Subject: Mapping hexacopter for underground mines

We survey mines for their owners and build our own field equipment. Our people still have to measure openings under unsupported roof. We want a hexacopter that carries our laser scanner in there and brings back a 3D map. We need twenty a year.

The scanner is a 16-channel lidar drum, 103 mm across, 72 mm high, 590 g, 12 V and 8 W. It sees a full circle round its own axis, but only 30 degrees along it. Its base has one 1/4-20 thread in the middle and two 4 mm dowel holes 88.9 mm apart. In flight the map must take in everything round the aircraft up to 20 degrees above level, at least once every two seconds, with points right to 50 mm at 20 m. The scanning kit hangs on our usual two 12 mm rails, 155 mm apart.

Ready to fly it should weigh 7.5 kg. It must also lift 0.7 kg of further instruments on the scanner's mount, so 8.2 kg in all, and hover for ten minutes with them on a 22.2 V lithium pack. It may measure 1.45 m across the turning propellers. One person must be able to pack it, without tools, into a case 700 x 550 x 700 mm inside.

Expect dust and dripping water, but no explosive gas. There are no satellites underground; on surface stockpiles we do want to use them. It will be set down at 0.5 m/s on floors with 40 mm stones.

This is a premium tool and reliability comes before price, but twenty a year won't pay for special tooling. We have a general machine shop, sheet-metal and welding benches, printers and an electronics bench, with outside firms for moulding, casting, plating and heat treatment. Our stockists carry the common metals, plastics, rubber, timber and glass-fibre laminates.

The designer's answer:

The scanner sees a full circle but only a 30 degree band, so something has to turn it. If I lay the drum on its side and turn it about the vertical, half a turn sweeps the whole surroundings. The aircraft then has to stay out of that view, fold into the case, and keep its vibration from the scanner.

**Keeping the aircraft out of the picture**

The scanner hangs under the nose, its axis 120 mm above the ground. Swinging it to and fro would save a slip ring, but at one sweep every two seconds its cable would reverse 300 times in a ten-minute flight. I turn it endlessly at 180 deg/s, one sweep a second. A frameless motor drives a hollow spindle without gears. The spindle turns in two shielded 6804 bearings, with a 12-way slip ring in its bore. Spindle, bracket and lidar have about 0.001 kg m2, so reaching speed in 0.1 s takes 0.001 x 3.14 / 0.1 = 0.03 N m. The motor is rated at 0.2, which leaves the rest for friction. A 14-bit encoder on the spindle resolves 0.022 degrees, 8 mm at 20 m. A round pin and a diamond pin locate the lidar on a bracket of 6.35 mm aluminium angle.

Fixed legs would stand in the beams, level with the scanner. So the legs swing up 75 degrees, which puts the skids 450 mm out and about 395 mm up. Seen from the lidar, the lowest obstruction is then the far end of a skid, 25 degrees above level. Higher up, the rotors and the body hide part of the roof.

A servo directly on the leg's axle can't hold a landing. I estimate that the aircraft sinks 2.9 mm on its legs when loaded, if only the skids' ends touch the ground. A set-down at 0.5 m/s then gives 1 + sqrt(1 + 0.5^2 / (9.81 x 0.0029)) = 4.1 g, or 190 N a leg. At 143 mm from the axle that is 27 N m, against the servo's peak of 3.5. With a crank and link, the crank comes to rest on a stop 8 degrees past dead centre, and the weight keeps it there. The link takes 27 N m / 25 mm = 1.1 kN, and a long bush in a block beside the frame carries it instead of the servo.

**Arms that fold and stay quiet**

At the full 1.45 m I could fit 440 mm propellers, but the arms would be 56 mm longer and their first bending would fall from 53 to about 40 Hz. I take 381 mm folding propellers on a 900 mm circle, which leaves about 63 mm between tips.

The arms fold downward. If they folded upward, thrust would pull on each lock in every flight: 28.5 N x 329 mm / 41.5 mm = 226 N. Folding down, thrust presses the arm's root onto a hard seat, and the lock only holds the arm up at rest and in landing, about 100 N. A printed PETG hasp can do that. It is printed on its side so that the pull runs along the layers. An eccentric post takes up its play.

Carbon tube would be lightest, but our stockists carry none. A wound glass tube of 25.4 x 1 weighs the same 44 g as a 6061-T6 tube of 25.4 x 0.7, and is 2.5 times softer. The aluminium tube bends 28.5 x 293^3 / (3 x 69,000 x 4,146) = 0.8 mm at full thrust. With 0.31 kg at its tip it rings near 53 Hz. The payload plate lies between eight gel bushes of 4 N/mm, so 1.7 kg bounces at sqrt(32,000 / 1.7) / 2 pi = 22 Hz, and the rotors hover near 89 Hz. The arms sit between the two.

Each motor leans 3 degrees sideways, alternately left and right, so that its thrust adds to its rotor's yaw. The arms also rise 8 degrees. Together the two leans cost about 1% of the lift.

**Lift and current**

I estimate 8.6 kg, and 8.8 with cables. Six rotors at 28.5 N give 169 N upward against 86 N of weight, 1.96 times. With the extra 0.7 kg it is 1.81, and I want at least 1.8 there.

At 7,500 rpm, and with a rotor efficiency of 0.65, 28.5 N takes about 0.57 N m; hover takes 0.29. With a stator 14 mm high the 400 rpm/V outrunner would give only 0.54 at its peak. I take the 16 mm one, which gives 0.62 peak and 0.40 continuous. Its shaft runs in two 624 bearings.

Six motors at 610 W draw 165 A from 22.2 V. The 14 Ah, 15 C pack can give 210 A, and its plug takes peaks of 200 A. Ideal hover power is sqrt(86^3 / (2 x 1.2 x 0.68)) = 0.62 kW, so about 1.25 kW from the pack. From 80% of its 311 Wh that makes about 12 minutes, or 10.6 with the extra instruments.

**Made twenty at a time**

Nothing here needs a mould. Two centre plates of 1.52 mm aluminium, 34 mm apart, are routed and make a stiff box with six milled arm brackets. Roots, motor pods and leg knuckles are milled, most with inside corners of 4.2 mm radius for an ordinary cutter. Tubes are sawn, and drilled where a screw or pin enters. Motor bells, spindle and bearing carrier are turned, so their seats run true. Covers are printed.

Leg frames and battery tray are 3 mm G10, which also insulates beside the battery. The skids are wound glass-epoxy tube, because I want spring there. I buy the motor sets, controllers, propeller blades, servos, batteries, computer and autopilot.

Power and throttle leads run inside the arms, with a slack loop between the plates for folding. Each arm has an XT60 plug and each motor an MR30, so a pod cover comes off with its motor in place. Rubber lines the edges that the leads cross in plates, brackets and arm roots. A mast holds the compass and satellite receiver 117 mm above the deck, away from the heavy currents.

The lower plate is built up first, then the landing gear, the distribution board and the arms. The upper plate closes the box, and the locks are adjusted after that. The scanning kit is built on its own plate and hangs on four flanged pins. The battery goes in last and slides until the aircraft balances.

**Against the brief**

- Take-off mass: missed. 8.8 kg against 7.5, and 9.5 against 8.2 with the extra instruments. Aluminium instead of carbon is part of the price, but carbon plates and tubes of the same size would save only 0.73 x (1 - 1.55 / 2.7) = 0.3 kg. Would the buyer accept the excess, or pay for bought-in carbon and accept the rest? Until that is answered, the model has no carbon.
- Lifting 0.7 kg more: the rotors can, at 1.81 times the weight. To be tested on a thrust stand. Four M3 threads in the payload plate, 120 x 30 mm apart round the turntable's axis, hold those instruments from below. Beside the scanner's cowl they clear the turning scanner if they are no more than 60 mm deep. Nothing may reach under the cowl, where the bracket turns 58 mm below the plate.
- Ten minutes' hover: about 10.6 loaded, an estimate to be tested.
- Width: met, 1.27 m against 1.45.
- Case: met, about 579 x 449 x 588 mm folded, in 700 x 550 x 700, without tools. Only friction holds the folded blades, so foam blocks for the case must go out with each aircraft; they aren't drawn yet.
- View: met when level, clear to 25 degrees above level with the legs up, against 20. That allows 5 degrees of lean in flight, and the speed limit that keeps to it has to be worked out.
- Sweep: met, one second against two.
- 50 mm at 20 m: to be tested. The encoder's step uses 8 mm of it.
- Scanner base, rails and 22.2 V supply: met, with a 1/4-20 screw and two 4 mm pins 88.9 mm apart, 12 mm rails 155 mm apart, and a six-cell pack.
- Scanner's 12 V: met. Its three-cell pack gives 11.1 V and sags as it empties, so a converter on the scanner board holds 12 V until the pack is down to 9 V. It gives 1.25 A, and the scanner takes 8 / 12 = 0.67.
- Set-down at 0.5 m/s: to be tested, and doubtful. At 190 N a leg the struts see 74 MPa, against a yield of about 240, and the crank bush about 71 MPa. But the feet that hold the skids clear a flat floor by only 1 mm, which the weight alone takes up. There the skids' spring is lost, and the load rises. That, a stone under a foot or a hard landing on one skid could overload a polymer bush, which bears 80 MPa. So I take a steel-backed, PTFE-lined one of the same size, which bears about 250 MPa at rest and has the struts' threefold reserve. Whether that covers the lost spring, drops on a flat floor must show. First the load must be worked out from the legs' own spring; if it is too high, larger end caps must raise the feet.
- Stones: met in a level landing. The scanner bracket hangs 66 mm up. It sinks 4.1 x 2.9 = 12 mm with the legs and about 3 on the gel bushes, so about 50 remain at the bottom of a landing, against 40. The sink on one skid is still to be calculated.
- Dust and drips: to be tested. The turntable's bearings are shielded and the speed controllers coated, but motors, pods and computer cover are open to cooling air, and the distribution board has no cover of its own. A printed hood keeps drips off the autopilot and its plugs, though dust still gets in at the sides. The distribution board, scanner board and computer need a protective lacquer, which isn't in the model yet.
- Satellites on the surface: the receiver is fitted; reception to be tested.
- Flight without them underground: not shown. The payload's computer is wired to the autopilot, but the model has no software to find the position from the scan. It must be added and tried.
- Price: not costed.

Three more trade-offs are mine. Changing an arm means lifting the upper plate, with its 30 screws. Each arm feed has a fuse on the distribution board, although a blown one stops a rotor. A short stops that rotor anyway, and without a fuse it can start a fire. With the opposite rotor idling, four lift 1.81 x 4 / 6 = 1.2 times the loaded weight; whether the autopilot can land on them remains open, and must be simulated before release. The fuses are of 40 A, well above the feeds' peak of about 27 A. And I expect the skid ends to ring at 90 to 97 Hz, within the rotors' range. Hover lies just below that, at 89 Hz, and the extra instruments bring it there, to 89 x sqrt(9.5 / 8.8) = 92 Hz, so the skids need watching in the first hover, both without those aboard and with them. Before release they must be shortened or stiffened until they ring clear of hover.

design.py (build123d, millimetres) builds the pieces and their assembly, and ends with product, the parts list, where each made piece names the folder of its shop programs. Part 1 of 4:

FILE: design.py
"""Underground mine mapping hexacopter: a folding 900 mm carrier with a turning lidar under it. +y is the nose."""

import functools
import math

from build123d import *



def sin(degrees):
    return math.sin(math.radians(degrees))


def cos(degrees):
    return math.cos(math.radians(degrees))


def polar(r, degrees):
    return (r * cos(degrees), r * sin(degrees))


def ring_of(r, count, start=0):
    return [polar(r, start + 360 * k / count) for k in range(count)]


def pair(x, y):
    return [(x, y), (-x, y)]


def turned_by(points, degrees):
    return [(x * cos(degrees) - y * sin(degrees), x * sin(degrees) + y * cos(degrees)) for x, y in points]


# ---------------------------------------------------------------- sizes
M3_CLEAR, M3_CLOSE, M25_CLEAR, M4_CLEAR = 3.4, 3.2, 2.9, 4.3
LEAD_IN, SLIT, CORNER_R = 0.5, 1.3, 4.2  # chamfer at bores, width of clamp slits, milled inside corners
TUBE_D, TUBE_WALL, SOCKET_D = 25.4, 0.7, 29  # arms and legs of standard drawn 1 inch tube, and the sockets on them
GRP_WALL = 1  # of skids and rails
RIB_W, RIB_H, PINCH_H = 12, 22.5, 19  # clamp rib of a socket, and its screws, from the tube's axis

# centre frame
ARM_ANGLES = [60 * k for k in range(1, 7)]  # arms 1 and 2 are the red front ones
PLATE_T, PLATE_GAP, LOWER_Z = 1.52, 34, 422
FLOOR_Z = LOWER_Z + PLATE_T
UPPER_Z = FLOOR_Z + PLATE_GAP
DECK_Z = UPPER_Z + PLATE_T
PLATE_R, PLATE_LOBE, PLATE_WAIST = 139, 25, 126
PLATE_EDGE = 0.2  # outline and windows are chamfered on both sides, and drawn square
PLATE_WINDOW, EDGED_WINDOWS = [(62, -9), (94, -22), (94, 22), (62, 9)], (210, 270, 330)  # between each two arms; leads pass the rear three
POST_D, POST_THREAD = 6.35, 8
SPACER_AT = ring_of(108, 6, 30)
SLEEVE_D, SLEEVE_L, BOARD_SPACER_L = 6.35, 11, 5
BOARD_T, POWER_BOARD_AF, POWER_HOLES = 1.6, 104, pair(41.5, 24) + pair(41.5, -24)
ARM_SOCKET_R, XT60, XT60_PITCH, XT60_BACK, XT60_NOSE = 38, (16, 15.5, 8), 7.2, 2, 7.6  # standard XT60 plug of each arm
XT60_PIN, BATTERY_PAD_HOLE = 2.7, 4.2
ARM_FUSE, ARM_FUSE_R = (3, 10, 3), 32.5  # one behind each arm's socket
SIGNAL_SOCKET, HARNESS_AT, MONITOR_AT, BATTERY_PADS, FEEDS = (44, 14), (24, 2), (24, 17.5), pair(10, -15), [(-26, 1), (-21, 13)]  # on the board

# arm hinge and lock
HINGE_R, HINGE_Z, HINGE_DROP, HINGE_HOLE = 130, FLOOR_Z + 6, 17.5, 4.1
ARM_RISE, ARM_FOLD = 8, 90
ROOT_BACK, ROOT_HEAD, ROOT_FRONT, ROOT_TOP, ROOT_WAY = 5, 7, 36, 15, 20
ROOT_PINCH, ROOT_PIN, ROOT_FLARE = (16, 29), 32, 2
LUG_X, LUG_Z, LUG_R, LUG_W = 16, 24, 5, 10
SEAT_R = HINGE_R - HINGE_DROP * sin(ARM_RISE) - ROOT_BACK * cos(ARM_RISE)  # the root bears here in flight
HINGE_WASHER = (9, 4.3, 0.8)  # nylon, one each side of the root; the hinge nut sets their friction
BRACKET_WALL, BRACKET_CHEEK, BRACKET_GAP, BRACKET_TIP, BRACKET_THREAD = 9, 6, SOCKET_D + 2 * HINGE_WASHER[2], 137, 7.5
BRACKET_W = BRACKET_GAP + 2 * BRACKET_CHEEK
BRACKET_WINDOW, BRACKET_WINDOW_Z = (20, 14), 17  # cable way
TONGUE_T, TONGUE_W, TONGUE_L, BUFFER_Z, BUFFER_H = 6, 10, 22, FLOOR_Z - 16, 5  # the folded root lies on a rubber buffer
LATCH_R = SEAT_R - BRACKET_WALL / 2
BRACKET_FOOT = [(LATCH_R, side * 16) for side in (1, -1)]
BRACKET_HEAD = BRACKET_FOOT + [(131, side * (BRACKET_GAP + BRACKET_CHEEK) / 2) for side in (1, -1)]
LOCK_R = HINGE_R + LUG_X * cos(ARM_RISE) - (HINGE_DROP + LUG_Z) * sin(ARM_RISE)
LOCK_Z = HINGE_Z + LUG_X * sin(ARM_RISE) + (HINGE_DROP + LUG_Z) * cos(ARM_RISE)
LOCK_W, LOCK_SLOT, LOCK_NOSE, LOCK_TAIL, LOCK_TOP, LOCK_SOLE, LOCK_KEY_HOLE, LOCK_OPEN = 20, 11.2, 41, 10.7, 11, -8.5, 4.5, 60
LATCH_D, LATCH_H, LATCH_THROW, LATCH_SET = 9.525, 17, 0.5, 90  # an eccentric, turned to take up the hasp's play
LATCH_HEAD, LATCH_STEM, LATCH_RAMP, LATCH_FLATS, LATCH_FLATS_H = 3, 8, 30, 7, 7
LATCH_AT = (LATCH_R - LATCH_THROW * cos(LATCH_SET), -LATCH_THROW * sin(LATCH_SET))
SNAP_T, SNAP_ROOT, SNAP_BARB, SNAP_PLAY, SNAP_SLOT, SNAP_BEND = 1.2, 8, 0.6, 0.15, 1.6, 6  # the hasp's tongue, which clicks under the cam's head
SNAP_X = LATCH_AT[0] + LATCH_D / 2 + SNAP_PLAY - LOCK_R

# arm tube and motor pod; x runs along the tube
TUBE_START, ARM_TUBE_L, MOTOR_X = 1, 300, 329
MOTOR_TILT = 3  # each motor leans sideways, so that its thrust adds to its rotor's yaw
POD_D, POD_TOP, POD_BOTTOM, POD_WALL, POD_DECK, POD_RIM, POD_EDGE, POD_ROUND = 58, 9, 18, 1.6, 2.5, 1.5, 1.5, 6
POD_BACK, POD_HALF, POD_NECK, POD_NECK_W, POD_FLANGE, POD_PIN, POD_GAP, POD_EAR_H = -26, 21.5, -56, 40, 5, -43, 0.8, 7.5
POD_TUBE_END, POD_CLAMP_END = TUBE_START + ARM_TUBE_L - MOTOR_X, POD_BACK - 0.5
POD_SCREWS = [(x, side * 17) for x in (-51, -35) for side in (1, -1)]
POD_COVER_SCREWS, POD_BOSS_D, POD_THREAD = [(0, 25), (0, -25)], 6, 5.5
POD_INLET, POD_INLET_X = (10, 3), 11  # the rotor's wash enters here, and leaves by the floor
ESC, ESC_X, ESC_Z, LAMP_D, BUMPER_X, BUMPER_H = (36, 24, 9), -5, -13, 12, 16, 8
MR30, MR30_NOSE, MR30_Z, MR30_SLOT = (4.5, 13.3, 5.3), (6, 11, 4), 4, (7.5, 14.4)  # standard MR30 plug of each motor, and its way through the deck

# rotor drive: 41 x 16 outrunner, z from the pod's deck
MOTOR_D, STATOR_D, STATOR_BORE, STATOR_Z, STATOR_H, TEETH, POLES, AIR_GAP, YOKE_D = 46, 41, 17, 7, 16, 24, 22, 0.3, 44
BASE_D, BASE_T, BASE_PILOT, BASE_PILOT_H, BASE_COLLAR, BASE_BORE = 36, 4, 16, 1.5, 19.5, 11
MOTOR_HOLES = ring_of(12.5, 4, 45)  # standard motor base: four M3 on a 25 circle
PHASE_HOLES, PHASE_HOLE = [polar(13.5, 180 + a) for a in (-17, 0, 17)], 3
PHASE_SLEEVE = (PHASE_HOLE + 0.1, 2.4, BASE_T + 2)  # keeps each phase lead off the edges of its hole
MOTOR_BEARING = (4, 6.9, 13, 5)  # 624: bore, inner ring, outside, width
RACE = 0.6  # depth of the balls in a bearing's raceway
MOTOR_BEARING_Z = (-BASE_PILOT_H, STATOR_Z + STATOR_H - MOTOR_BEARING[3])
BELL_UNDER, BELL_RIM, BELL_TOP, BELL_BOSS_D, BELL_BOSS_TOP, BELL_NOSE_D = 25.5, 29.5, 31.5, 12, 38.5, 6.6
BELL_VENT_R, BELL_VENT_W, BELL_VENT_ARC, BELL_VENTS = 14, 10, 22, (39, 141, 219, 321)
PRESS, SEAT_PRESS, RING_PRESS = 0.02, 0.01, 0.03  # interference of pins and of the shaft in the bell, of bearing and encoder rings, and of the magnet ring
SHAFT_D, SHAFT_FOOT, SHAFT_FLAT, CLIP_GROOVE, CLIP_T, GRUB_Z = 4, -3.5, 1.6, 3.2, 0.6, 35

# folding propeller, 381 x 132
PROP_D, PROP_PITCH, BLADE_Y, BLADE_ROOT_R, BLADE_ROOT_T, BLADE_NECK, WASHER_T = 381, 132, 16, 8, 5, 24, 0.5
BLADE_CHORDS = [(20, 14, 4.2, 0), (27, 15.5, 4.2, 0.1), (40, 25, 3.8, 0.7), (58, 32, 3.3, 1), (85, 31, 2.7, 1), (115, 26, 2.1, 1), (145, 19, 1.5, 1), (165, 13, 1.1, 1), (PROP_D / 2 - BLADE_Y, 6, 0.8, 1)]  # station, chord, thickness, share of the pitch
BLADE_Z = BELL_TOP + WASHER_T
CLAMP_Z = BLADE_Z + BLADE_ROOT_T + WASHER_T
BLADE_PIN_D, BLADE_PILOT, ROOT_RELIEF = 4, 2, 0.4  # the pin's shoulder is let into the bell
CLAMP_T, CLAMP_RIB, CLAMP_RIB_H, CLAMP_END_R = 2, (24, 15.9), 5.7, 6.5

# landing gear; sizes in the frames are x and height above the ground
FRAME_T, FRAME_GAP = 3, 32
FRAME_OUT = FRAME_GAP / 2 + FRAME_T
LEG_X, LEG_SPLAY, LEG_L, LEG_RETRACT = 95, 23.5, 359, 75
SKID_D, SKID_L, CAP_D, CAP_L, CAP_END = 18, 436, 26, 20, 4
LEG_Z = CAP_D / 2 + LEG_L * cos(LEG_SPLAY)
AXLE_D, AXLE_BAR, AXLE_THREAD = 8, 7.938, 9
AXLE_WASHER = (9, 4.3, 1)  # conical, drawn pressed flat; it keeps the axle screw tight as the laminate settles
KNUCKLE_W, KNUCKLE_R, KNUCKLE_HEAD, KNUCKLE_FLOOR, KNUCKLE_END, KNUCKLE_PINCH = 31.6, 8, 9, 12, 40, (25, 35)
SAW_D, SAW_STOP = 40, 28  # the slit runs out in the saw's arc
SERVO, SERVO_SHAFT, SERVO_EAR, SERVO_EAR_T = (40, 20, 37), 10, 8, 2.5  # standard servo, holes 48 x 10
SERVO_HOLES = [(x - SERVO_SHAFT, y) for x in (24, -24) for y in (5, -5)]
LEVER_L, LEVER_T, EYE_R, LINK_L, LINK_T, LINK_Y, LINK_GAP = 30, 10, 6, 48, 4.76, -4.5, 5
LEVER_Y = (LINK_Y + LINK_GAP / 2, LINK_Y + LINK_GAP / 2 + LEVER_T)
PIN_D, PIN_THREAD, PIN_PILOT = 6, 5, 3  # the shoulders of the link pins are let into crank and lever
PIN_L = LINK_GAP + PIN_PILOT
CRANK_HUB_D, CRANK_T, CRANK_R, CRANK_HALF, CRANK_BORE, CRANK_FLOOR = 11.95, 7.9, 7.5, 5, 7.5, 6
CRANK_L = LEVER_L * sin(LEG_RETRACT / 2)  # half a turn takes the linkage from dead centre to dead centre
DEAD_CENTRE = LEG_SPLAY + LEG_RETRACT / 2
STOP_AT, STOP_L = SERVO_HOLES[0], 5  # leg down, the crank lies 8 degrees past dead centre on this stop, and the aircraft's weight keeps it there
CRANK_ANGLE = math.degrees(math.atan2(STOP_AT[1], STOP_AT[0]) + math.asin((CRANK_HALF + SLEEVE_D / 2) / math.hypot(*STOP_AT)))
CRANK_TRAVEL = round(180 + DEAD_CENTRE - CRANK_ANGLE)
LINK_ANGLE = DEAD_CENTRE - math.degrees(math.asin(CRANK_L * sin(DEAD_CENTRE - CRANK_ANGLE) / LINK_L))
LEVER_AT = (LEG_X - LEVER_L * sin(LEG_SPLAY), LEG_Z + LEVER_L * cos(LEG_SPLAY))
CRANK_PIN_AT = (LEVER_AT[0] + LINK_L * cos(LINK_ANGLE), LEVER_AT[1] + LINK_L * sin(LINK_ANGLE))
SERVO_AT = (CRANK_PIN_AT[0] - CRANK_L * cos(CRANK_ANGLE), CRANK_PIN_AT[1] - CRANK_L * sin(CRANK_ANGLE))
BUSH_BORE, BUSH_D, BUSH_FLANGE_D, BUSH_L = 12, 14, 20, 12  # standard flanged bush
SERVO_BLOCK, SERVO_BLOCK_T = (56, 20), 7.94
CRANK_HUB_L = FRAME_T + SERVO_BLOCK_T + 3.1
CRANK_Y = LINK_GAP / 2 - LINK_Y + CRANK_T + CRANK_HUB_L
SPLINE_D, SPLINE_ROOT, SPLINE_TEETH, SPLINE_PLAY = 5.9, 5.4, 25, 0.04  # standard 25-tooth servo spline
TEE_D, TEE_L, TEE_SOCKET_D, TEE_H, TEE_FLOOR, TEE_WEB, TEE_GLUE = 24, 60, TUBE_D + 6, 48, 14, 8, 0.1
TEE_BOLTS, TEE_PAD_D, TEE_PAD = (31, 0), 9, 16  # heights of the cross bolts through leg and skid
LEG_TUBE_L = LEG_L - KNUCKLE_FLOOR - TEE_FLOOR
BLOCK, BLOCK_HOLES, BLOCK_THREAD = 10, (4.5, -4.5), 6

# battery tray, payload rails
TRAY_Z, TRAY_W, TRAY_BACK, TRAY_FRONT, FOAM_T = 327, 89, -160, 40, 4
TRAY_TOP = TRAY_Z + FRAME_T
TOP_BLOCKS, TRAY_BLOCKS = pair(52, LOWER_Z - BLOCK / 2), pair(30, TRAY_Z - BLOCK / 2)
TRAY_POSTS, RAIL_POST_Y = pair(47, -88), 73
BATTERY, BATTERY_Y, STRAP_W, STRAP_T, STRAP_Y = (77, 193, 65), -60, 20, 1.2, (-52, -112)
BALANCE_AT, BALANCE_PLUG = (30, -25), (12, 5, 18)  # the charger reads the cells and the thermistor through this plug
FOAM_STRIP, FOAM_X = (16, 180), 14
RAIL_D, RAIL_X, RAIL_Z, RAIL_BACK, RAIL_L, GROMMET_D = 12, 77.5, 275, -26, 148, 16  # standard rails: 12 mm, 155 apart
RAIL_CLAMP_T, RAIL_CLAMP_R, RAIL_CLAMP_FOOT, RAIL_CLAMP_JAW, RAIL_PINCH = 10, 9, 12, 15, 10.5
TRAY_POST_L, RAIL_POST_L = LOWER_Z - TRAY_TOP, LOWER_Z - RAIL_Z - RAIL_CLAMP_FOOT
DAMPER_D, DAMPER_H, DAMPER_AT = 13, 10, pair(RAIL_X, 36) + pair(RAIL_X, 110)
DAMPER_HOLE, DAMPER_PIN_D, DAMPER_FLANGE_D, DAMPER_FLANGE_T = 9.5, 6, 14, 1.5  # the plate lies between two gel bushes on a flanged pin
FRAME_OUTLINE = [(112, LOWER_Z), (118, 416), (152, 416), (162, 404), (162, 356), (150, 345), (110, 328), (91, 284), (91, 262), (64, 262), (58, 292), (42, 308)]
FRAME_WINDOW, FRAME_WING_HOLE = (92, 75), [(126, 362), (150, 366), (150, 398), (126, 402)]
PLUG_AT, PLUG, SOCKET_HOLES = (20, -104), (24, 16, 12), (16, -16)

# mapping payload
SCAN_Y, LIDAR_Z, PAYLOAD_T = 92, 120, 3.04
PAYLOAD_TOP = RAIL_Z - RAIL_CLAMP_FOOT - DAMPER_H
PAYLOAD_Z = PAYLOAD_TOP - PAYLOAD_T
PAYLOAD_OUTLINE = [(46, -92), (58, -68), (86, -65), (86, -47), (66, -40), (66, 2), (86, 9), (86, 27), (66, 34), (64, 57)]
PAYLOAD_HANDLE, PAYLOAD_HANDLE_Y = (70, 16), -77
INSTRUMENT_HOLES = pair(60, -15) + pair(60, 15)  # tapped, for further instruments of up to 0.7 kg
COVER, COVER_Y, COVER_R, SHELL_WALL, EAR_D, EAR_T = (108, 118, 52), -5, 10, 1.8, 9, 3.5
COVER_SCREWS = pair(58, -36) + pair(58, 26)
COWL_H, COWL_BACK, COWL_FRONT, COWL_HALF, COWL_CHIN, COWL_MOUTH = 50, -56, 54, 48, (25, 31), 42
COWL_SCREWS = pair(52, -26) + pair(52, 36)
PACK, PACK_DROP, PACK_STRAP_X, PACK_STRAP_W = (136, 34, 27), 30, 26, 12
XT30, PACK_PLUG_AT = (10, 10, 5.2), (47, -80)  # standard XT30 pair: the payload's isolator
FAN, FAN_T, FAN_HOLE, FAN_Z = 30, 7, 12, 30.5
COMPUTER, COMPUTER_SPACER_L, COMPUTER_Y = (83, 58), 25, -22
JACK, JACK_X, JACK_Z = (16, 21, 14), 26, 7  # Ethernet and USB, on the computer's front edge
RJ45, USB_A, DATA_PLUG = (11.7, 14, 8), (12, 9, 4.5), (15, 22, 9)  # noses of the standard plugs, and their grips
COMPUTER_HOLES = pair(38, COMPUTER_Y - 26) + pair(38, COMPUTER_Y + 26)  # its maker's holes, 76 x 52
SCAN_BOARD, SCAN_BOARD_Y, SCAN_BOARD_HOLES = (90, 40), 30, pair(40, -16) + pair(40, 16)
SCAN_SUPPLY, SCAN_SUPPLY_AT = (25.4, 25.4, 10.2), (4, 31)  # the lidar's 12 V converter, on the scanner board
IMU, IMU_Y, IMU_HOLES = (24, 24, 11), -47, pair(15.5, 0)
SCAN_SOCKETS = {"battery": (39.5, 0), "motor": (24, -16), "lidar": (8, -16), "inertial": (-6, -16), "encoder": (-22, -16), "computer": (-40, 0), "fan": (-28, 15.5)}
LEAD_HOLES, LEAD_SLOT = pair(20.5, 0), (8, 16)  # a five-way JST PH plug passes their grommets

# turntable, z down from the payload plate's underside
SCAN_BEARING, SCAN_BEARING_Z = (20, 23.8, 32, 7), (-51, -38)  # 6804
PRELOAD, PRELOAD_SLIDE = (31.6, 28, 2), 0.02  # a wave spring pushes the lower outer ring, which slides in its seat
CARRIER_FLANGE_D, CARRIER_FLANGE_T, CARRIER_D, CARRIER_NECK_D, CARRIER_BODY, CARRIER_L, CARRIER_WEB = 67, 5, 54, 38, 34, 52.4, 28
CARRIER_HOLES, CARRIER_PINS, CARRIER_KEY_HOLE = ring_of(30.2, 4, 45), ring_of(30.2, 2), 5
DOWEL_HOLE, DOWEL_SLOT_L = 3.03, 5  # the plate takes one dowel of the carrier in a hole, and the other in a slot that points to it
TORQUE_D, TORQUE_GAP_D, TORQUE_BORE, TORQUE_Z, TORQUE_H, TORQUE_COIL_D = 50, 37, 30, -28, 10, 47
SPINDLE_FLANGE_D, SPINDLE_FOOT, SPINDLE_FLANGE_T, SPINDLE_TOP, SPINDLE_PILOT, SPINDLE_PILOT_H = 40, -58, 5, -0.7, 18, 2
SPINDLE_BORE, SPINDLE_BORE_Z, SPINDLE_WAY, SPINDLE_FLAT, SPINDLE_HOLES, SPINDLE_PIN = 14, -21, 11, 9.5, ring_of(15.5, 4, 45), polar(15.5, 180)
ABUT_D, HUB_FLANGE_D, HUB_TOP, HUB_GRUB_Z, RELIEF_D, RELIEF_W, RELIEF_Z = 23.4, 33, -7, -13.5, 18.6, 2, -9.5
ENCODER_D, ENCODER_BORE, ENCODER_T, ENCODER_Z, NUT_D, NUT_T = 36, 25, 2, -9.5, 32, 6
HEAD_START, HEAD_ARC, HEAD_H, HEAD_THREAD = 210, 70, 11, 5  # the encoder's head hangs under the plate, its back in the carrier's bore
HEAD_SCREWS = [polar(22, HEAD_START + a) for a in (12, HEAD_ARC - 12)]
SLIP_D, SLIP_L, SLIP_FLANGE_D, SLIP_FLANGE_T, SLIP_HOLES = 12.4, 22, 24, 2, ring_of(9.3, 3, 90)
SLIP_ROTOR_D, SLIP_ROTOR_OUT, SLIP_SLEEVE = 7.9, 8, (11.4, 7.7, 6)

# lidar and its bracket; the lidar's base has one 1/4-20 thread and two 4 mm dowel holes 88.9 apart
LIDAR_D, LIDAR_H, LIDAR_BASE, LIDAR_CAP, LIDAR_WINDOW_D, LIDAR_PINS, LIDAR_GLAND = 103.3, 71.7, 19, 15, 101, 88.9, 50
ANGLE_ARM, ANGLE_LEG, ANGLE_T, ANGLE_W, LIDAR_X = 63.5, 127, 6.35, 40, 36
ANGLE_END, ANGLE_END_R = 126, 16
LIDAR_PIN_D, LIDAR_PIN_DEPTH = 4, 5.5
DIAMOND_D, DIAMOND_H, DIAMOND_LAND, DIAMOND_FLANK, DIAMOND_SHANK_D, DIAMOND_SHANK_L = 3.98, 5, 1, 30, 3, 5  # the lidar's lower pin
ANGLE_Z = PAYLOAD_Z + SPINDLE_FOOT
LIDAR_DROP = ANGLE_Z - LIDAR_Z
ANGLE_WINDOW, ANGLE_WINDOW_OFF, LIDAR_SCREW_HOLE = (26, 24), 23, 6.6
M8_D, M8_L, M8_NOSE, M8_X, M8_Y, CLIP_BAND, CLIP_SCREW = 10, 28, 6, 27, 8, 0.8, (17.5, 0)  # standard M8 plug of the lidar's lead, in a P-clip

# avionics
MAST_Y, MAST_TOP, MAST_D, MAST_END_D, MAST_END_H, MAST_BOSS_D, MAST_SOCKET, PUCK_D, PUCK_H = 40, 588, 5, 22, 20, 9, 10, 50, 12
MAST_L = MAST_TOP - PUCK_H - DECK_Z - 2 * (MAST_END_H - MAST_SOCKET)
AUTOPILOT, AUTOPILOT_Y = (50, 81, 16), -16
HOOD, HOOD_R, HOOD_T, HOOD_LIP = (60, 91), 18, 1.6, 2  # its round corners leave room for a finger at the arming switch
SWITCH_AT, SWITCH_HOLE = polar(68, 240), 7
RADIO, RADIO_AT, VIDEO, VIDEO_AT = (44, 62, 20), (-140, 382), (36, 44, 18), (140, 385)  # on the rear leg frame
GEAR_UNIT, GEAR_UNIT_AT, SERVO_SUPPLY, SERVO_SUPPLY_AT = (24, 24, 10), (-98, 378), (30, 44, 12), (-63, 378)
RECEIVER, RECEIVER_R, BUZZER_AT = (40, 24, 14), 72, polar(80, 300)
STATUS_UNIT, STATUS_UNIT_AT, POWER_UNIT, POWER_UNIT_AT = (22, 11, 24), (-14, -117.5), (60, 34, 26), (8, -141)


# ---------------------------------------------------------------- sketches that several pieces share
UP = (Align.CENTER, Align.CENTER, Align.MIN)
DOWN = (Align.CENTER, Align.CENTER, Align.MAX)
SIDE = Plane.XZ


def half_section(points):
    """Radius and height of a turned piece."""
    with BuildSketch(SIDE) as section:
        Polygon(*points, align=None)
    return section.sketch


def rounded_outline(points, radius, plane=Plane.XY):
    with BuildSketch(plane) as outline:
        Polygon(*points, align=None)
        fillet(outline.vertices(), radius)
    return outline.sketch


def both_sides(points):
    return points + [(-x, y) for x, y in reversed(points)]


def lever_outline(r0, r1, length, plane):
    """Two eyes along x, joined by their tangents."""
    lean = math.degrees(math.asin((r0 - r1) / abs(length)))
    way = math.copysign(1, length)
    flank = [(way * r0 * sin(lean), r0 * cos(lean)), (length + way * r1 * sin(lean), r1 * cos(lean))]
    with BuildSketch(plane) as outline:
        with BuildLine():
            Line(*flank)
            Line(*[(x, -y) for x, y in flank])
            ThreePointArc(flank[0], (-way * r0, 0), (flank[0][0], -flank[0][1]))
            ThreePointArc(flank[1], (length + way * r1, 0), (flank[1][0], -flank[1][1]))
        make_face()
    return outline.sketch


def socket_section(x, ribs):
    """A tube socket across x, with ribs (width, signed height) blended into it."""
    with BuildSketch(Plane.YZ.offset(x)) as section:
        Circle(SOCKET_D / 2)
        for width, height in ribs:
            with Locations((0, height / 2)):
                Rectangle(width, abs(height))
        fillet([v for v in section.vertices() if abs(math.hypot(v.X, v.Y) - SOCKET_D / 2) < 0.01 and abs(v.Y) > 1], CORNER_R)
    return section.sketch


def spline_points(play=0.0):
    return [polar(((SPLINE_D, SPLINE_ROOT)[k % 2] + play) / 2, 180 * k / SPLINE_TEETH) for k in range(2 * SPLINE_TEETH)]


def tube_of(d, bore, length):
    with BuildPart() as tube:
        Cylinder(d / 2, length, align=UP)
        Hole(bore / 2)
    return tube.part


def sleeve_of(d, bore, length, edge=0.3):
    with BuildPart() as sleeve:
        Cylinder(d / 2, length, align=UP)
        chamfer(sleeve.edges().filter_by(GeomType.CIRCLE), edge)
        Hole(bore / 2)
    return sleeve.part


def post_of(d, length, thread, depth):
    """Round bar, tapped at both ends."""
    with BuildPart() as post:
        Cylinder(d / 2, length, align=UP)
        chamfer(post.edges().filter_by(GeomType.CIRCLE), 0.3)
        with Locations(Pos(0, 0, length), Rot(180, 0, 0)):
            add(tapped_hole(thread, depth), mode=Mode.SUBTRACT)
    return post.part


TAP_DRILL = {2: 1.6, 2.5: 2.05, 3: 2.5, 4: 3.3, 5: 4.2}
TAP_RUN_OUT = 1.5


@functools.cache
def tapped_hole(d, depth):
    """The room of a blind thread that goes down from z = 0, with its drilled end."""
    core, end = TAP_DRILL[d] / 2, depth + TAP_RUN_OUT
    with BuildPart() as hole:
        revolve(half_section([(0, 0), (d / 2, 0), (d / 2, -depth), (core, -depth), (core, -end), (0, -end - 0.6 * core)]), Axis.Z)
    return hole.part


# ---------------------------------------------------------------- centre frame
def centre_plate(notches, holes):
    """notches: how far in they reach at each arm, their width and their corner radius."""
    lobe = [(PLATE_R, -PLATE_LOBE), (PLATE_R, PLATE_LOBE), polar(PLATE_WAIST, 19), polar(PLATE_WAIST, 41)]
    with BuildPart() as plate:
        extrude(rounded_outline([p for a in ARM_ANGLES for p in turned_by(lobe, a)], 5), PLATE_T)
        with BuildSketch():
            for r, width, corner in notches:
                with PolarLocations(r, len(ARM_ANGLES)):
                    RectangleRounded(30, width, corner, align=(Align.MIN, Align.CENTER))
            with PolarLocations(0, len(ARM_ANGLES), 30):
                add(rounded_outline(PLATE_WINDOW, 5))
            for d, places in holes:
                with Locations(*places):
                    Circle(d / 2)
        extrude(amount=PLATE_T, mode=Mode.SUBTRACT)
    return plate.part


def on_every_arm(points):
    return [p for a in ARM_ANGLES for p in turned_by(points, a)]


BLOCK_SCREWS = [(x, y) for x, _ in TOP_BLOCKS for y in BLOCK_HOLES]
RAIL_POSTS = pair(RAIL_X, RAIL_POST_Y)
SOCKET_SCREWS = [(PLUG_AT[0] + x, PLUG_AT[1] - 12) for x in SOCKET_HOLES]
LOWER_HOLES = [(M3_CLOSE, on_every_arm(BRACKET_FOOT) + SPACER_AT + POWER_HOLES + BLOCK_SCREWS + TRAY_POSTS + RAIL_POSTS + SOCKET_SCREWS)]
UPPER_HOLES = [(M3_CLOSE, on_every_arm(BRACKET_HEAD) + SPACER_AT + [(0, MAST_Y)]), (SWITCH_HOLE + 0.2, [SWITCH_AT])]


def make_lower_plate():
    return centre_plate([(SEAT_R + 1, SOCKET_D + 4, 1.7), (SEAT_R - TONGUE_T - 0.5, TONGUE_W + 2 * CORNER_R + 1, 1.7)], LOWER_HOLES)


def make_upper_plate():
    """It is notched round the latch cams, and lifts off without disturbing them."""
    return centre_plate([(SEAT_R - 0.4, LOCK_W + 5, 1.7), (LATCH_R - 6, 12, 5.5)], UPPER_HOLES)


def make_plate_spacer():
    return post_of(POST_D, PLATE_GAP, 3, POST_THREAD)


def make_tray_post():
    return post_of(POST_D, TRAY_POST_L, 3, POST_THREAD)


def make_rail_post():
    return post_of(POST_D, RAIL_POST_L, 3, POST_THREAD)


def make_sleeve():
    """Tapped M3 through."""
    return sleeve_of(SLEEVE_D, 3, SLEEVE_L)


def make_crank_stop():
    return sleeve_of(SLEEVE_D, M3_CLOSE, STOP_L)


def make_board_spacer():
    return sleeve_of(SLEEVE_D, M3_CLOSE, BOARD_SPACER_L)


def make_computer_spacer():
    return sleeve_of(SLEEVE_D, M3_CLOSE, COMPUTER_SPACER_L)


POWER_OUTLINE = ring_of(POWER_BOARD_AF / 2 / cos(30), 6, 30)


def make_distribution_board():
    with BuildPart() as board:
        with BuildSketch():
            Polygon(*POWER_OUTLINE, align=None)
        extrude(amount=BOARD_T)
        with Locations(*POWER_HOLES):
            Hole(M3_CLOSE / 2)
        with Locations(*BATTERY_PADS):
            Hole(BATTERY_PAD_HOLE / 2)
        with Locations(*on_every_arm([(ARM_SOCKET_R, side * XT60_PITCH / 2) for side in (1, -1)])):
            Hole(XT60_PIN / 2)
    return board.part


# ---------------------------------------------------------------- arm
def make_arm_bracket():
    """x is the radius from the aircraft's axis, z = 0 the lower plate."""
    back = SEAT_R - BRACKET_WALL
    with BuildPart() as bracket:
        with Locations((back, 0, 0)):
            Box(BRACKET_TIP - back, BRACKET_W, PLATE_GAP, align=(Align.MIN, Align.CENTER, Align.MIN))
        with Locations((SEAT_R, 0, 0)):
            Box(BRACKET_TIP, BRACKET_GAP, PLATE_GAP, align=(Align.MIN, Align.CENTER, Align.MIN), mode=Mode.SUBTRACT)
        chamfer([e for e in bracket.edges().filter_by(Axis.Z).group_by(Axis.X)[-1] if abs(e.center().Y) < BRACKET_GAP / 2 + 1], LEAD_IN)
        with BuildSketch(Plane.YZ.offset(SEAT_R)) as tongue:
            Rectangle(BRACKET_GAP, 1, align=(Align.CENTER, Align.MIN))
            Rectangle(TONGUE_W, TONGUE_L, align=(Align.CENTER, Align.MAX))
            fillet([v for v in tongue.vertices() if abs(v.X) < TONGUE_W and v.Y > -1], CORNER_R)
        extrude(amount=-TONGUE_T)
        with BuildSketch(Plane.YZ.offset(back)):
            with Locations((0, BRACKET_WINDOW_Z)):
                RectangleRounded(*BRACKET_WINDOW, CORNER_R)
        extrude(amount=BRACKET_WALL, mode=Mode.SUBTRACT)
        with Locations(Location((HINGE_R, 0, HINGE_Z - FLOOR_Z), (90, 0, 0))):
            Hole(HINGE_HOLE / 2)
        with Locations(*[(x, y, PLATE_GAP) for x, y in BRACKET_HEAD], *[Location((x, y, 0), (180, 0, 0)) for x, y in BRACKET_FOOT]):
            add(tapped_hole(3, BRACKET_THREAD), mode=Mode.SUBTRACT)
        with Locations((LATCH_R, 0, PLATE_GAP)):
            Cylinder(2, PLATE_GAP - BRACKET_WINDOW_Z, align=DOWN, mode=Mode.SUBTRACT)
    return bracket.part


def pinch_hole(through):
    """A clamp screw's way along -z: clear as far as the slit at z = 0, tapped beyond it."""
    with BuildPart() as hole:
        Cylinder(M3_CLOSE / 2, through, align=UP)
        Cylinder(1.5, through, align=DOWN)
    return hole.part


def tube_bore(floor, mouth):
    """The room of a tube in its socket, along x, with its lead-in."""
    r = TUBE_D / 2
    with BuildPart() as bore:
        with BuildSketch():
            Polygon((floor, 0), (mouth, 0), (mouth, r + LEAD_IN), (mouth - LEAD_IN, r), (floor, r), align=None)
        revolve(axis=Axis.X)
    return bore.part


def make_arm_root():
    ribs, flank = [(RIB_W, -RIB_H), (LUG_W, LUG_Z + LUG_R + 1)], 65
    foot = LUG_R * sin(flank) + (LUG_Z + LUG_R * cos(flank) - ROOT_TOP) * cos(flank) / sin(flank)
    with BuildPart() as root:
        extrude(socket_section(-ROOT_BACK, ribs), ROOT_BACK + ROOT_FRONT, dir=(1, 0, 0))
        with Locations((-ROOT_BACK, 0, 0)):
            Box(ROOT_BACK + ROOT_HEAD, SOCKET_D, RIB_H, align=(Align.MIN, Align.CENTER, Align.MAX))
        with BuildSketch(SIDE) as side:  # heel round the hinge, seat, and the lock's lug
            with BuildLine():
                shoulders = [(LUG_X + way * LUG_R * sin(flank), LUG_Z + LUG_R * cos(flank)) for way in (-1, 1)]
                Polyline(shoulders[1], (LUG_X + foot, ROOT_TOP), (ROOT_FRONT + 1, ROOT_TOP), (ROOT_FRONT + 1, -RIB_H), (0, -RIB_H))
                RadiusArc((0, -RIB_H), (-ROOT_BACK, -HINGE_DROP), ROOT_BACK)
                Polyline((-ROOT_BACK, -HINGE_DROP), (-ROOT_BACK, 0), (-ROOT_BACK + ROOT_TOP * sin(ARM_RISE) / cos(ARM_RISE), ROOT_TOP), (LUG_X - foot, ROOT_TOP), shoulders[0])
                ThreePointArc(shoulders[0], (LUG_X, LUG_Z + LUG_R), shoulders[1])
            make_face()
            fillet([v for v in side.vertices() if abs(abs(v.X - LUG_X) - foot) < 0.01], CORNER_R)
        extrude(amount=SOCKET_D, both=True, mode=Mode.INTERSECT)
        add(tube_bore(TUBE_START, ROOT_FRONT), mode=Mode.SUBTRACT)
        with Locations(Rot(0, 90, 0)):
            Hole(ROOT_WAY / 2)
        with Locations(Location((-ROOT_BACK, 0, 0), (0, 90, 0))):  # the leads bend over this edge when the arm folds
            Cone(ROOT_WAY / 2 + ROOT_FLARE, ROOT_WAY / 2, ROOT_FLARE, align=UP, mode=Mode.SUBTRACT)
        Box(3 * ROOT_FRONT, SLIT, RIB_H, align=DOWN, mode=Mode.SUBTRACT)
        with Locations(SIDE):
            with Locations((0, -HINGE_DROP)):
                Hole(HINGE_HOLE / 2)
            with Locations((LUG_X, LUG_Z)):
                Hole(3.1 / 2)
            with Locations(*[(x, -PINCH_H) for x in ROOT_PINCH]):
                add(pinch_hole(RIB_W), mode=Mode.SUBTRACT)
        with Locations((ROOT_PIN, 0, 0)):
            Cylinder(1.5, ROOT_TOP, align=UP, mode=Mode.SUBTRACT)
    return root.part


LATCH_NECK = LATCH_H - LATCH_HEAD
LATCH_OUTSIDE = [(LATCH_STEM / 2 - 0.3, 0), (LATCH_STEM / 2, 0.3), (LATCH_STEM / 2, LATCH_NECK - (LATCH_D - LATCH_STEM) / 2 * cos(LATCH_RAMP) / sin(LATCH_RAMP)), (LATCH_D / 2, LATCH_NECK)]


def make_latch_cam():
    """It stands on the bracket. With the hasp shut, a spanner reaches its flats under the nose, and a key its screw through the roof."""
    with BuildPart() as cam:
        revolve(half_section([(0, 0)] + LATCH_OUTSIDE + [(LATCH_D / 2, LATCH_H - LEAD_IN), (LATCH_D / 2 - LEAD_IN, LATCH_H), (0, LATCH_H)]), Axis.Z)
        with Locations(*pair(LATCH_FLATS / 2 + 1, 0)):
            Box(2, LATCH_D, LATCH_FLATS_H, align=UP, mode=Mode.SUBTRACT)
        with Locations((LATCH_THROW, 0)):
            Hole(4.1 / 2)
    return cam.part


SNAP_Z = UPPER_Z + LATCH_NECK - LOCK_Z + SNAP_PLAY
SNAP_TIP = (SNAP_X - SNAP_PLAY - SNAP_BARB, SNAP_Z - (SNAP_PLAY + SNAP_BARB) * cos(LATCH_RAMP) / sin(LATCH_RAMP))
SNAP_END = SNAP_TIP[1] - 1.6


def make_arm_lock():
    """A hasp about its pivot. Its nose drops behind the latch cam and bears level with the pivot, so that a pull doesn't lift it.
    Shut, its roof lies on the latch screw and its tongue has clicked under the cam's head; about 10 N under the lip opens it."""
    catch, roof, heel = LATCH_AT[0] - LATCH_D / 2 - LOCK_R - 0.02, UPPER_Z + LATCH_H + CAP_HEAD[4][1] - LOCK_Z, -LOCK_NOSE + 8
    outline = [(heel + 1, LOCK_SOLE), (-12, LOCK_SOLE), (-6, -LUG_R), (4, -LUG_R), (LOCK_TAIL, 4), (LOCK_TAIL, LOCK_TOP), (-26, LOCK_TOP), (-LOCK_NOSE, 7.5), (-LOCK_NOSE, 3), (heel, 3)]
    with BuildPart() as lock:
        extrude(rounded_outline(outline, 2, SIDE), LOCK_W / 2, both=True)
        with BuildSketch(SIDE):
            Polygon((catch - 1, LOCK_SOLE), (LOCK_TAIL, LOCK_SOLE), (LOCK_TAIL, roof), (catch, roof), (catch, LOCK_SOLE + 2), align=None)
        extrude(amount=LOCK_SLOT / 2, both=True, mode=Mode.SUBTRACT)
        tongue = [SNAP_TIP, (SNAP_X + SNAP_T / 2, SNAP_END), (SNAP_X + SNAP_T, SNAP_END), (SNAP_X + SNAP_T, SNAP_ROOT), (SNAP_X, SNAP_ROOT), (SNAP_X, SNAP_Z)]
        with BuildSketch(SIDE) as slot:
            with Locations((SNAP_X + SNAP_T / 2, SNAP_ROOT)):
                Rectangle(SNAP_T + 2 * SNAP_SLOT, SNAP_ROOT - SNAP_END + 0.8, align=(Align.CENTER, Align.MAX))
            Polygon(*tongue, align=None, mode=Mode.SUBTRACT)
            fillet([v for v in slot.vertices() if v.Y > SNAP_ROOT - 0.1 or v.Y < SNAP_END - 0.1], 0.7)
        extrude(amount=LOCK_W, both=True, mode=Mode.SUBTRACT)
        with BuildSketch(SIDE):
            Polygon(*tongue, align=None)
        extrude(amount=LOCK_W / 2, both=True)
        with Locations(SIDE):
            Hole(M3_CLOSE / 2)
        with Locations((LATCH_R - LOCK_R, 0)):
            Hole(LOCK_KEY_HOLE / 2)
        with Locations(*[Location((heel - x, 0, 2.7), (90, 0, 0)) for x in (3, 5.5)]):  # finger grip under the lip
            Hole(0.8)
    return lock.part


ARM_TUBE_PINS = (ROOT_PIN - TUBE_START, MOTOR_X + POD_PIN - TUBE_START)
TUBE_HOLES = (M3_CLOSE, 3.1)


def make_arm_tube():
    """For an anticlockwise rotor: the pod's hole is turned against the root's by the motor's tilt."""
    with BuildPart() as tube:
        Cylinder(TUBE_D / 2, ARM_TUBE_L, align=UP)
        Hole(TUBE_D / 2 - TUBE_WALL)
        for z, d, turn in zip(ARM_TUBE_PINS, TUBE_HOLES, (0, MOTOR_TILT)):
            with Locations(Pos(0, 0, z) * Rot(0, 0, turn) * Rot(0, -90, 0)):
                Cylinder(d / 2, TUBE_D, align=UP, mode=Mode.SUBTRACT)
    return tube.part


def make_arm_tube_cw():
    with BuildPart() as tube:
        add(make_arm_tube())
        mirror(about=Plane.XZ, mode=Mode.REPLACE)
    return tube.part


POD_TANGENT = math.degrees(math.atan2(POD_HALF, POD_BACK) - math.acos(POD_D / 2 / math.hypot(POD_HALF, POD_BACK)))


def pod_plan(inset=0):
    """About the motor's axis: a circle, drawn out to a flat back for the neck."""
    with BuildSketch() as plan:
        with BuildLine():
            Polyline(polar(POD_D / 2, POD_TANGENT), (POD_BACK, POD_HALF), (POD_BACK, -POD_HALF), polar(POD_D / 2, -POD_TANGENT))
            ThreePointArc(polar(POD_D / 2, -POD_TANGENT), (POD_D / 2, 0), polar(POD_D / 2, POD_TANGENT))
        make_face()
        if inset:
            offset(amount=-inset, kind=Kind.INTERSECTION)
    return plan.sketch


def neck_section(face, flange):
    """Half a socket across x, with a flange for the screws from its split face to the height flange."""
    way = math.copysign(1, flange)
    with BuildSketch(Plane.YZ.offset(POD_NECK)) as section:
        Circle(SOCKET_D / 2)
        Rectangle(POD_NECK_W, 2 * abs(flange))
        fillet([v for v in section.vertices() if abs(v.X) < SOCKET_D / 2 and way * v.Y > 1], CORNER_R)
        with Locations((0, face - way * SOCKET_D / 2)):
            Rectangle(POD_D, SOCKET_D, mode=Mode.SUBTRACT)
    return section.sketch


def make_pod_top():
    """The motor's seat and the upper half of the tube's clamp, in one piece of metal that also carries off the stator's heat."""
    with BuildPart() as top:
        extrude(pod_plan(), POD_TOP, dir=(0, 0, 1))
        chamfer([e for e in top.edges().group_by(Axis.Z)[-1] if e.center().X > POD_BACK + 1], POD_EDGE)
        extrude(neck_section(0, POD_FLANGE), POD_BACK - POD_NECK, dir=(1, 0, 0))
        with Locations(Location((POD_NECK, 0, 0), (0, 90, 0))):
            Cylinder(TUBE_D / 2, POD_TUBE_END - POD_NECK, align=UP, mode=Mode.SUBTRACT)
        with BuildSketch() as room:
            add(pod_plan(POD_RIM))
            with Locations(*POD_COVER_SCREWS):
                Circle(POD_BOSS_D / 2, mode=Mode.SUBTRACT)
            fillet([v for v in room.vertices() if v.X < POD_BACK + 2 * POD_RIM or (abs(v.X) < POD_BOSS_D and abs(v.Y) > POD_COVER_SCREWS[0][1] + 1)], CORNER_R)
        extrude(amount=POD_TOP - POD_DECK, dir=(0, 0, 1), mode=Mode.SUBTRACT)
        Hole(BASE_PILOT / 2 + 0.05)
        with Locations(*MOTOR_HOLES):
            Hole(M3_CLOSE / 2)
        with BuildSketch():
            with Locations(PHASE_HOLES[1]):
                RectangleRounded(*MR30_SLOT, 3.2)
        extrude(amount=POD_TOP, mode=Mode.SUBTRACT)
        with Locations((POD_PIN, 0)):
            Hole((3 - PRESS) / 2)
        with Locations(*POD_SCREWS):
            Hole(2.5 / 2)
        with Locations(*[Location((x, y, 0), (180, 0, 0)) for x, y in POD_COVER_SCREWS]):
            add(tapped_hole(2.5, POD_THREAD), mode=Mode.SUBTRACT)
    return top.part


def make_pod_clamp():
    """It stands off the pod's top, so that its four screws squeeze the tube."""
    with BuildPart() as clamp:
        extrude(neck_section(-POD_GAP, -POD_EAR_H), POD_CLAMP_END - POD_NECK, dir=(1, 0, 0))
        with Locations(Location((POD_NECK, 0, 0), (0, 90, 0))):
            Hole(TUBE_D / 2)
        with Locations(*POD_SCREWS):
            Hole(M25_CLEAR / 2)
    return clamp.part


def make_pod_bottom():
    """A cover: it carries only the speed controller and the lamp, and comes off with the motor in place."""
    with BuildPart() as bottom:
        extrude(pod_plan(), POD_BOTTOM, dir=(0, 0, -1))
        fillet(bottom.edges().group_by(Axis.Z)[0], POD_ROUND)
        with BuildPart(mode=Mode.SUBTRACT) as room:
            extrude(pod_plan(POD_WALL), POD_BOTTOM - POD_WALL, dir=(0, 0, -1))
            fillet(room.edges().group_by(Axis.Z)[0], POD_ROUND - POD_WALL)
            with Locations(*POD_COVER_SCREWS):
                Hole(POD_BOSS_D / 2 + 1.2)
        with Locations((ESC_X - 12, 0, ESC_Z), (ESC_X + 15, 0, ESC_Z)):  # ribs under the speed controller
            Box(2.4, ESC[1] - 6, POD_BOTTOM + ESC_Z - 1, align=DOWN)
        with Locations(Location((POD_BACK, 0, 0), (0, 90, 0))):  # the leads' way from the tube
            Cylinder(ROOT_WAY / 2, 2 * POD_WALL, align=UP, mode=Mode.SUBTRACT)
        with Locations(*pair(POD_INLET_X, 0)):
            Box(POD_INLET[0], POD_D, POD_INLET[1], align=DOWN, mode=Mode.SUBTRACT)
        Hole(LAMP_D / 2 + 0.25)
        with BuildSketch():  # cooling slots
            with GridLocations(5.5, 30, 5, 2):
                SlotOverall(8, 2.4, rotation=90)
        extrude(amount=-POD_BOTTOM, mode=Mode.SUBTRACT)
        with Locations(*POD_COVER_SCREWS):
            Hole(M25_CLEAR / 2)
        with Locations(*[(x, y, -POD_EAR_H) for x, y in POD_COVER_SCREWS]):
            Cylinder(2.7, POD_BOTTOM, align=DOWN, mode=Mode.SUBTRACT)
    return bottom.part


# ---------------------------------------------------------------- rotor drive
BASE_TOP = STATOR_Z + STATOR_H
BASE_SEAT = (MOTOR_BEARING[2] - SEAT_PRESS) / 2
BASE_UPPER = [(STATOR_BORE / 2 - 0.02 - LEAD_IN, BASE_TOP), (STATOR_BORE / 2 - 0.02, BASE_TOP - LEAD_IN), (STATOR_BORE / 2 - 0.02, STATOR_Z), (BASE_COLLAR / 2, STATOR_Z), (BASE_COLLAR / 2, BASE_T), (BASE_D / 2 - 1, BASE_T), (BASE_D / 2, BASE_T - 1), (BASE_D / 2, 0)]
BASE_LOWER = [(BASE_PILOT / 2 - 0.3, -BASE_PILOT_H), (BASE_PILOT / 2, 0.3 - BASE_PILOT_H), (BASE_PILOT / 2, 0), (BASE_D / 2, 0)]
BASE_UPPER_BORE = [(BASE_SEAT + 0.3, BASE_TOP), (BASE_SEAT, BASE_TOP - 0.3), (BASE_SEAT, MOTOR_BEARING_Z[1]), (BASE_BORE / 2, MOTOR_BEARING_Z[1])]
BASE_LOWER_BORE = [(BASE_SEAT + 0.3, -BASE_PILOT_H), (BASE_SEAT, 0.3 - BASE_PILOT_H), (BASE_SEAT, MOTOR_BEARING[3] - BASE_PILOT_H), (BASE_BORE / 2, MOTOR_BEARING[3] - BASE_PILOT_H)]

def make_motor_base():
    with BuildPart() as base:
        revolve(half_section(BASE_UPPER + BASE_LOWER[-2::-1] + BASE_LOWER_BORE + BASE_UPPER_BORE[::-1]), Axis.Z)
        with Locations(*MOTOR_HOLES):
            Hole(1.5)
        with Locations(*PHASE_HOLES):
            Hole(PHASE_HOLE / 2)
    return base.part


BELL_SPIGOT = (YOKE_D + RING_PRESS) / 2
BELL_UPPER = [(BELL_BOSS_D / 2 - LEAD_IN, BELL_BOSS_TOP), (BELL_BOSS_D / 2, BELL_BOSS_TOP - LEAD_IN), (BELL_BOSS_D / 2, BELL_TOP), (MOTOR_D / 2 - 1.5, BELL_TOP), (MOTOR_D / 2, BELL_TOP - 1.5), (MOTOR_D / 2, BELL_RIM)]
BELL_LOWER = [(BELL_NOSE_D / 2, BASE_TOP), (BELL_NOSE_D / 2, BELL_UNDER), (BELL_SPIGOT - 0.3, BELL_UNDER), (BELL_SPIGOT, BELL_UNDER + 0.3), (BELL_SPIGOT, BELL_RIM), (MOTOR_D / 2, BELL_RIM)]


def make_motor_bell():
    with BuildPart() as bell:
        revolve(half_section([(0, BELL_BOSS_TOP)] + BELL_UPPER + BELL_LOWER[-2::-1] + [(0, BASE_TOP)]), Axis.Z)
        Hole((SHAFT_D - PRESS) / 2)
        with BuildSketch():
            for angle in BELL_VENTS:
                SlotArc(CenterArc((0, 0), BELL_VENT_R, angle - BELL_VENT_ARC / 2, BELL_VENT_ARC, mode=Mode.PRIVATE), BELL_VENT_W)
        extrude(amount=BELL_TOP, mode=Mode.SUBTRACT)
        with Locations((0, BLADE_Y, BELL_TOP), (0, -BLADE_Y, BELL_TOP)):
            CounterBoreHole(1.5, BLADE_PIN_D / 2, BLADE_PILOT)
        with Locations(Location((0, 0, GRUB_Z), (0, 90, 0))):
            Cylinder(1.5, BELL_BOSS_D, align=UP, mode=Mode.SUBTRACT)
    return bell.part


CLIP_Z = -BASE_PILOT_H - CLIP_T


def make_motor_shaft():
    with BuildPart() as shaft:
        with Locations((0, 0, SHAFT_FOOT)):
            Cylinder(SHAFT_D / 2, BELL_BOSS_TOP - SHAFT_FOOT, align=UP)
        chamfer(shaft.edges().filter_by(GeomType.CIRCLE), 0.3)
        with Locations((0, 0, CLIP_Z - 0.1)):  # groove for a DIN 6799 clip
            add(tube_of(2 * SHAFT_D, CLIP_GROOVE, CLIP_T + 0.1), mode=Mode.SUBTRACT)
        with Locations((SHAFT_FLAT, 0, BELL_TOP + 1)):
            Box(SHAFT_D, SHAFT_D, BELL_BOSS_TOP, align=(Align.MIN, Align.CENTER, Align.MIN), mode=Mode.SUBTRACT)
    return shaft.part


def make_blade_clamp():
    """Ties the two blade pins together. The folded blades stop against the ends of its rib, which is relieved round their roots."""
    with BuildPart() as clamp:
        with BuildSketch():
            for turn in (90, -90):
                add(lever_outline(CLAMP_RIB[0] / 2 + 2.5, CLAMP_END_R, BLADE_Y, Plane.XY), rotation=turn)
        extrude(amount=CLAMP_T)
        with BuildSketch():
            RectangleRounded(*CLAMP_RIB, 2)
            with Locations((0, BLADE_Y), (0, -BLADE_Y)):
                Circle(BLADE_ROOT_R + ROOT_RELIEF, mode=Mode.SUBTRACT)
        extrude(amount=-CLAMP_RIB_H)
        Hole(BELL_BOSS_D / 2 + 0.05)
        with Locations((0, BLADE_Y), (0, -BLADE_Y)):
            Hole(BLADE_PIN_D / 2)
    return clamp.part


def stator_of(hub, tip, height, teeth, coil, overhang, inward=False):
    """A wound lamination stack: a yoke from radius hub, teeth as far as radius tip, a coil on each."""
    way = -1 if inward else 1
    with BuildPart() as stator:
        with BuildSketch():
            Circle(max(hub, tip))
            Circle(min(hub, tip), mode=Mode.SUBTRACT)
            with PolarLocations(tip, teeth, 180 / teeth):
                Rectangle(2 * way * (tip - coil[0]), 0.9, mode=Mode.SUBTRACT)
        extrude(amount=height)
        with PolarLocations(sum(coil) / 2, teeth):
            with Locations((0, 0, -overhang)):
                Box(abs(coil[1] - coil[0]), 2 * math.pi * min(coil) / teeth - 1.1, height + 2 * overhang, align=UP)
    return stator.part


def make_motor_stator():
    return stator_of(STATOR_BORE / 2, STATOR_D / 2, STATOR_H, TEETH, (12, 19), 2)


def make_magnet_ring():
    with BuildPart() as ring:
        with Locations((0, 0, STATOR_Z - 1)):
            add(tube_of(MOTOR_D, YOKE_D, BELL_RIM - STATOR_Z + 1))
        with BuildSketch(Plane.XY.offset(STATOR_Z)):
            Circle(YOKE_D / 2 + 0.5)
            Circle(STATOR_D / 2 + AIR_GAP, mode=Mode.SUBTRACT)
            with PolarLocations(YOKE_D / 2, POLES):
                Rectangle(4, 1.2, mode=Mode.SUBTRACT)
        extrude(amount=STATOR_H)
    return ring.part


def blade_of(hand):
    """About its pivot, along +x; hand 1 lifts when it turns anticlockwise."""
    with BuildPart() as blade:
        for x, chord, thick, share in BLADE_CHORDS:
            pitch = share * math.degrees(math.atan(PROP_PITCH / (2 * math.pi * (x + BLADE_Y))))
            foil = [(chord / 2 * cos(t), thick / 2 * sin(t) * (1 + 0.45 * share * cos(t)) + 0.035 * share * chord * sin(t) ** 2) for t in range(0, 360, 30)]
            with BuildSketch(Plane.YZ.offset(x)):
                with BuildLine():
                    Spline(*[(hand * y, z + BLADE_ROOT_T / 2) for y, z in turned_by(foil, pitch)], periodic=True)
                make_face()
        loft()
        with BuildSketch():
            Circle(BLADE_ROOT_R)
            Rectangle(BLADE_NECK, 2 * BLADE_ROOT_R, align=(Align.MIN, Align.CENTER))
        extrude(amount=BLADE_ROOT_T)
        Hole(BLADE_PIN_D / 2 + 0.05)
    return blade.part


def make_blade_ccw():
    return blade_of(1)


def make_blade_cw():
    return blade_of(-1)


# ---------------------------------------------------------------- landing gear
SERVO_BOLTS = [(SERVO_AT[0] + x, SERVO_AT[1] + z) for x, z in SERVO_HOLES]
FRAME_HOLES = [(M3_CLOSE, TOP_BLOCKS + TRAY_BLOCKS + SERVO_BOLTS), (M4_CLEAR, pair(LEG_X, LEG_Z) + [(-SERVO_AT[0], SERVO_AT[1])]), (11.5, [(-CRANK_PIN_AT[0], CRANK_PIN_AT[1])]), (BUSH_D + 0.1, [SERVO_AT]), (GROMMET_D, pair(RAIL_X, RAIL_Z))]


def make_leg_frame():
    """Lies flat: y is the height above the ground. The servo is on its +x side; two holes on its -x side reach the other leg's crank pin and crank screw."""
    with BuildPart() as frame:
        extrude(rounded_outline(both_sides(FRAME_OUTLINE), 5), FRAME_T, dir=(0, 0, 1))
        with BuildSketch():
            with Locations((0, TRAY_Z)):
                RectangleRounded(*FRAME_WINDOW, 1.7, align=(Align.CENTER, Align.MIN))
            for side in (1, -1):
                add(rounded_outline([(side * x, y) for x, y in FRAME_WING_HOLE[::side]], 5))
            for d, places in FRAME_HOLES:
                with Locations(*places):
                    Circle(d / 2)
        extrude(amount=FRAME_T, mode=Mode.SUBTRACT)
    return frame.part


def make_frame_block():
    with BuildPart() as block:
        Box(BLOCK, FRAME_GAP, BLOCK)
        with Locations(*[(0, y) for y in BLOCK_HOLES]):
            Hole(1.5)
        with Locations(*[Location((0, side * FRAME_GAP / 2, 0), (-side * 90, 0, 0)) for side in (1, -1)]):
            add(tapped_hole(3, BLOCK_THREAD), mode=Mode.SUBTRACT)
    return block.part


def make_leg_axle():
    return post_of(AXLE_BAR, FRAME_GAP, 4, AXLE_THREAD)


SAW_Z = TUBE_D / 2 - 1 + SAW_D / 2


def make_leg_knuckle():
    """About the leg's axle; x runs down the leg."""
    head = [(-KNUCKLE_R, -EYE_R), (KNUCKLE_HEAD - 3, -SOCKET_D / 2), (KNUCKLE_HEAD, -SOCKET_D / 2), (KNUCKLE_HEAD, RIB_H), (KNUCKLE_HEAD - 2, RIB_H), (-KNUCKLE_R, EYE_R)]
    with BuildPart() as knuckle:
        extrude(socket_section(KNUCKLE_HEAD, [(RIB_W, RIB_H)]), KNUCKLE_END - KNUCKLE_HEAD, dir=(1, 0, 0))
        with BuildSketch(SIDE) as side:
            with BuildLine():
                Polyline((-LEVER_L, -EYE_R), *head, (-LEVER_L, EYE_R))
                ThreePointArc((-LEVER_L, EYE_R), (-LEVER_L - EYE_R, 0), (-LEVER_L, -EYE_R))
            make_face()
            fillet([v for v in side.vertices() if abs(v.X + KNUCKLE_R) < 0.01], 2 * CORNER_R)
        extrude(amount=KNUCKLE_W / 2, both=True)
        with Locations((-KNUCKLE_R, LEVER_Y[0] - KNUCKLE_W / 2), (-KNUCKLE_R, LEVER_Y[1] + KNUCKLE_W / 2)):
            Box(LEVER_L, KNUCKLE_W, KNUCKLE_W, align=(Align.MAX, Align.CENTER, Align.CENTER), mode=Mode.SUBTRACT)
        add(tube_bore(KNUCKLE_FLOOR, KNUCKLE_END), mode=Mode.SUBTRACT)
        with BuildSketch(SIDE):
            with Locations((SAW_STOP + SAW_D / 2, SAW_Z)):
                SlotCenterToCenter(SAW_D, SAW_D)
        extrude(amount=SLIT / 2, both=True, mode=Mode.SUBTRACT)
        with Locations(SIDE):
            Hole(AXLE_D / 2)
            with Locations((-LEVER_L, 0, -LEVER_Y[0])):
                CounterBoreHole(PIN_THREAD / 2, PIN_D / 2, PIN_PILOT)
            with Locations(*[(x, PINCH_H) for x in KNUCKLE_PINCH]):
                add(pinch_hole(RIB_W), mode=Mode.SUBTRACT)
    return knuckle.part


def make_servo_block():
    """With the frame it holds the crank's long bush, which keeps the landing load off the servo."""
    with BuildPart() as block:
        with BuildSketch():
            with Locations((-SERVO_SHAFT, 0)):
                RectangleRounded(*SERVO_BLOCK, 4)
        extrude(amount=SERVO_BLOCK_T)
        Hole(BUSH_D / 2)
        with Locations(*SERVO_HOLES):
            Hole(M3_CLOSE / 2)
    return block.part
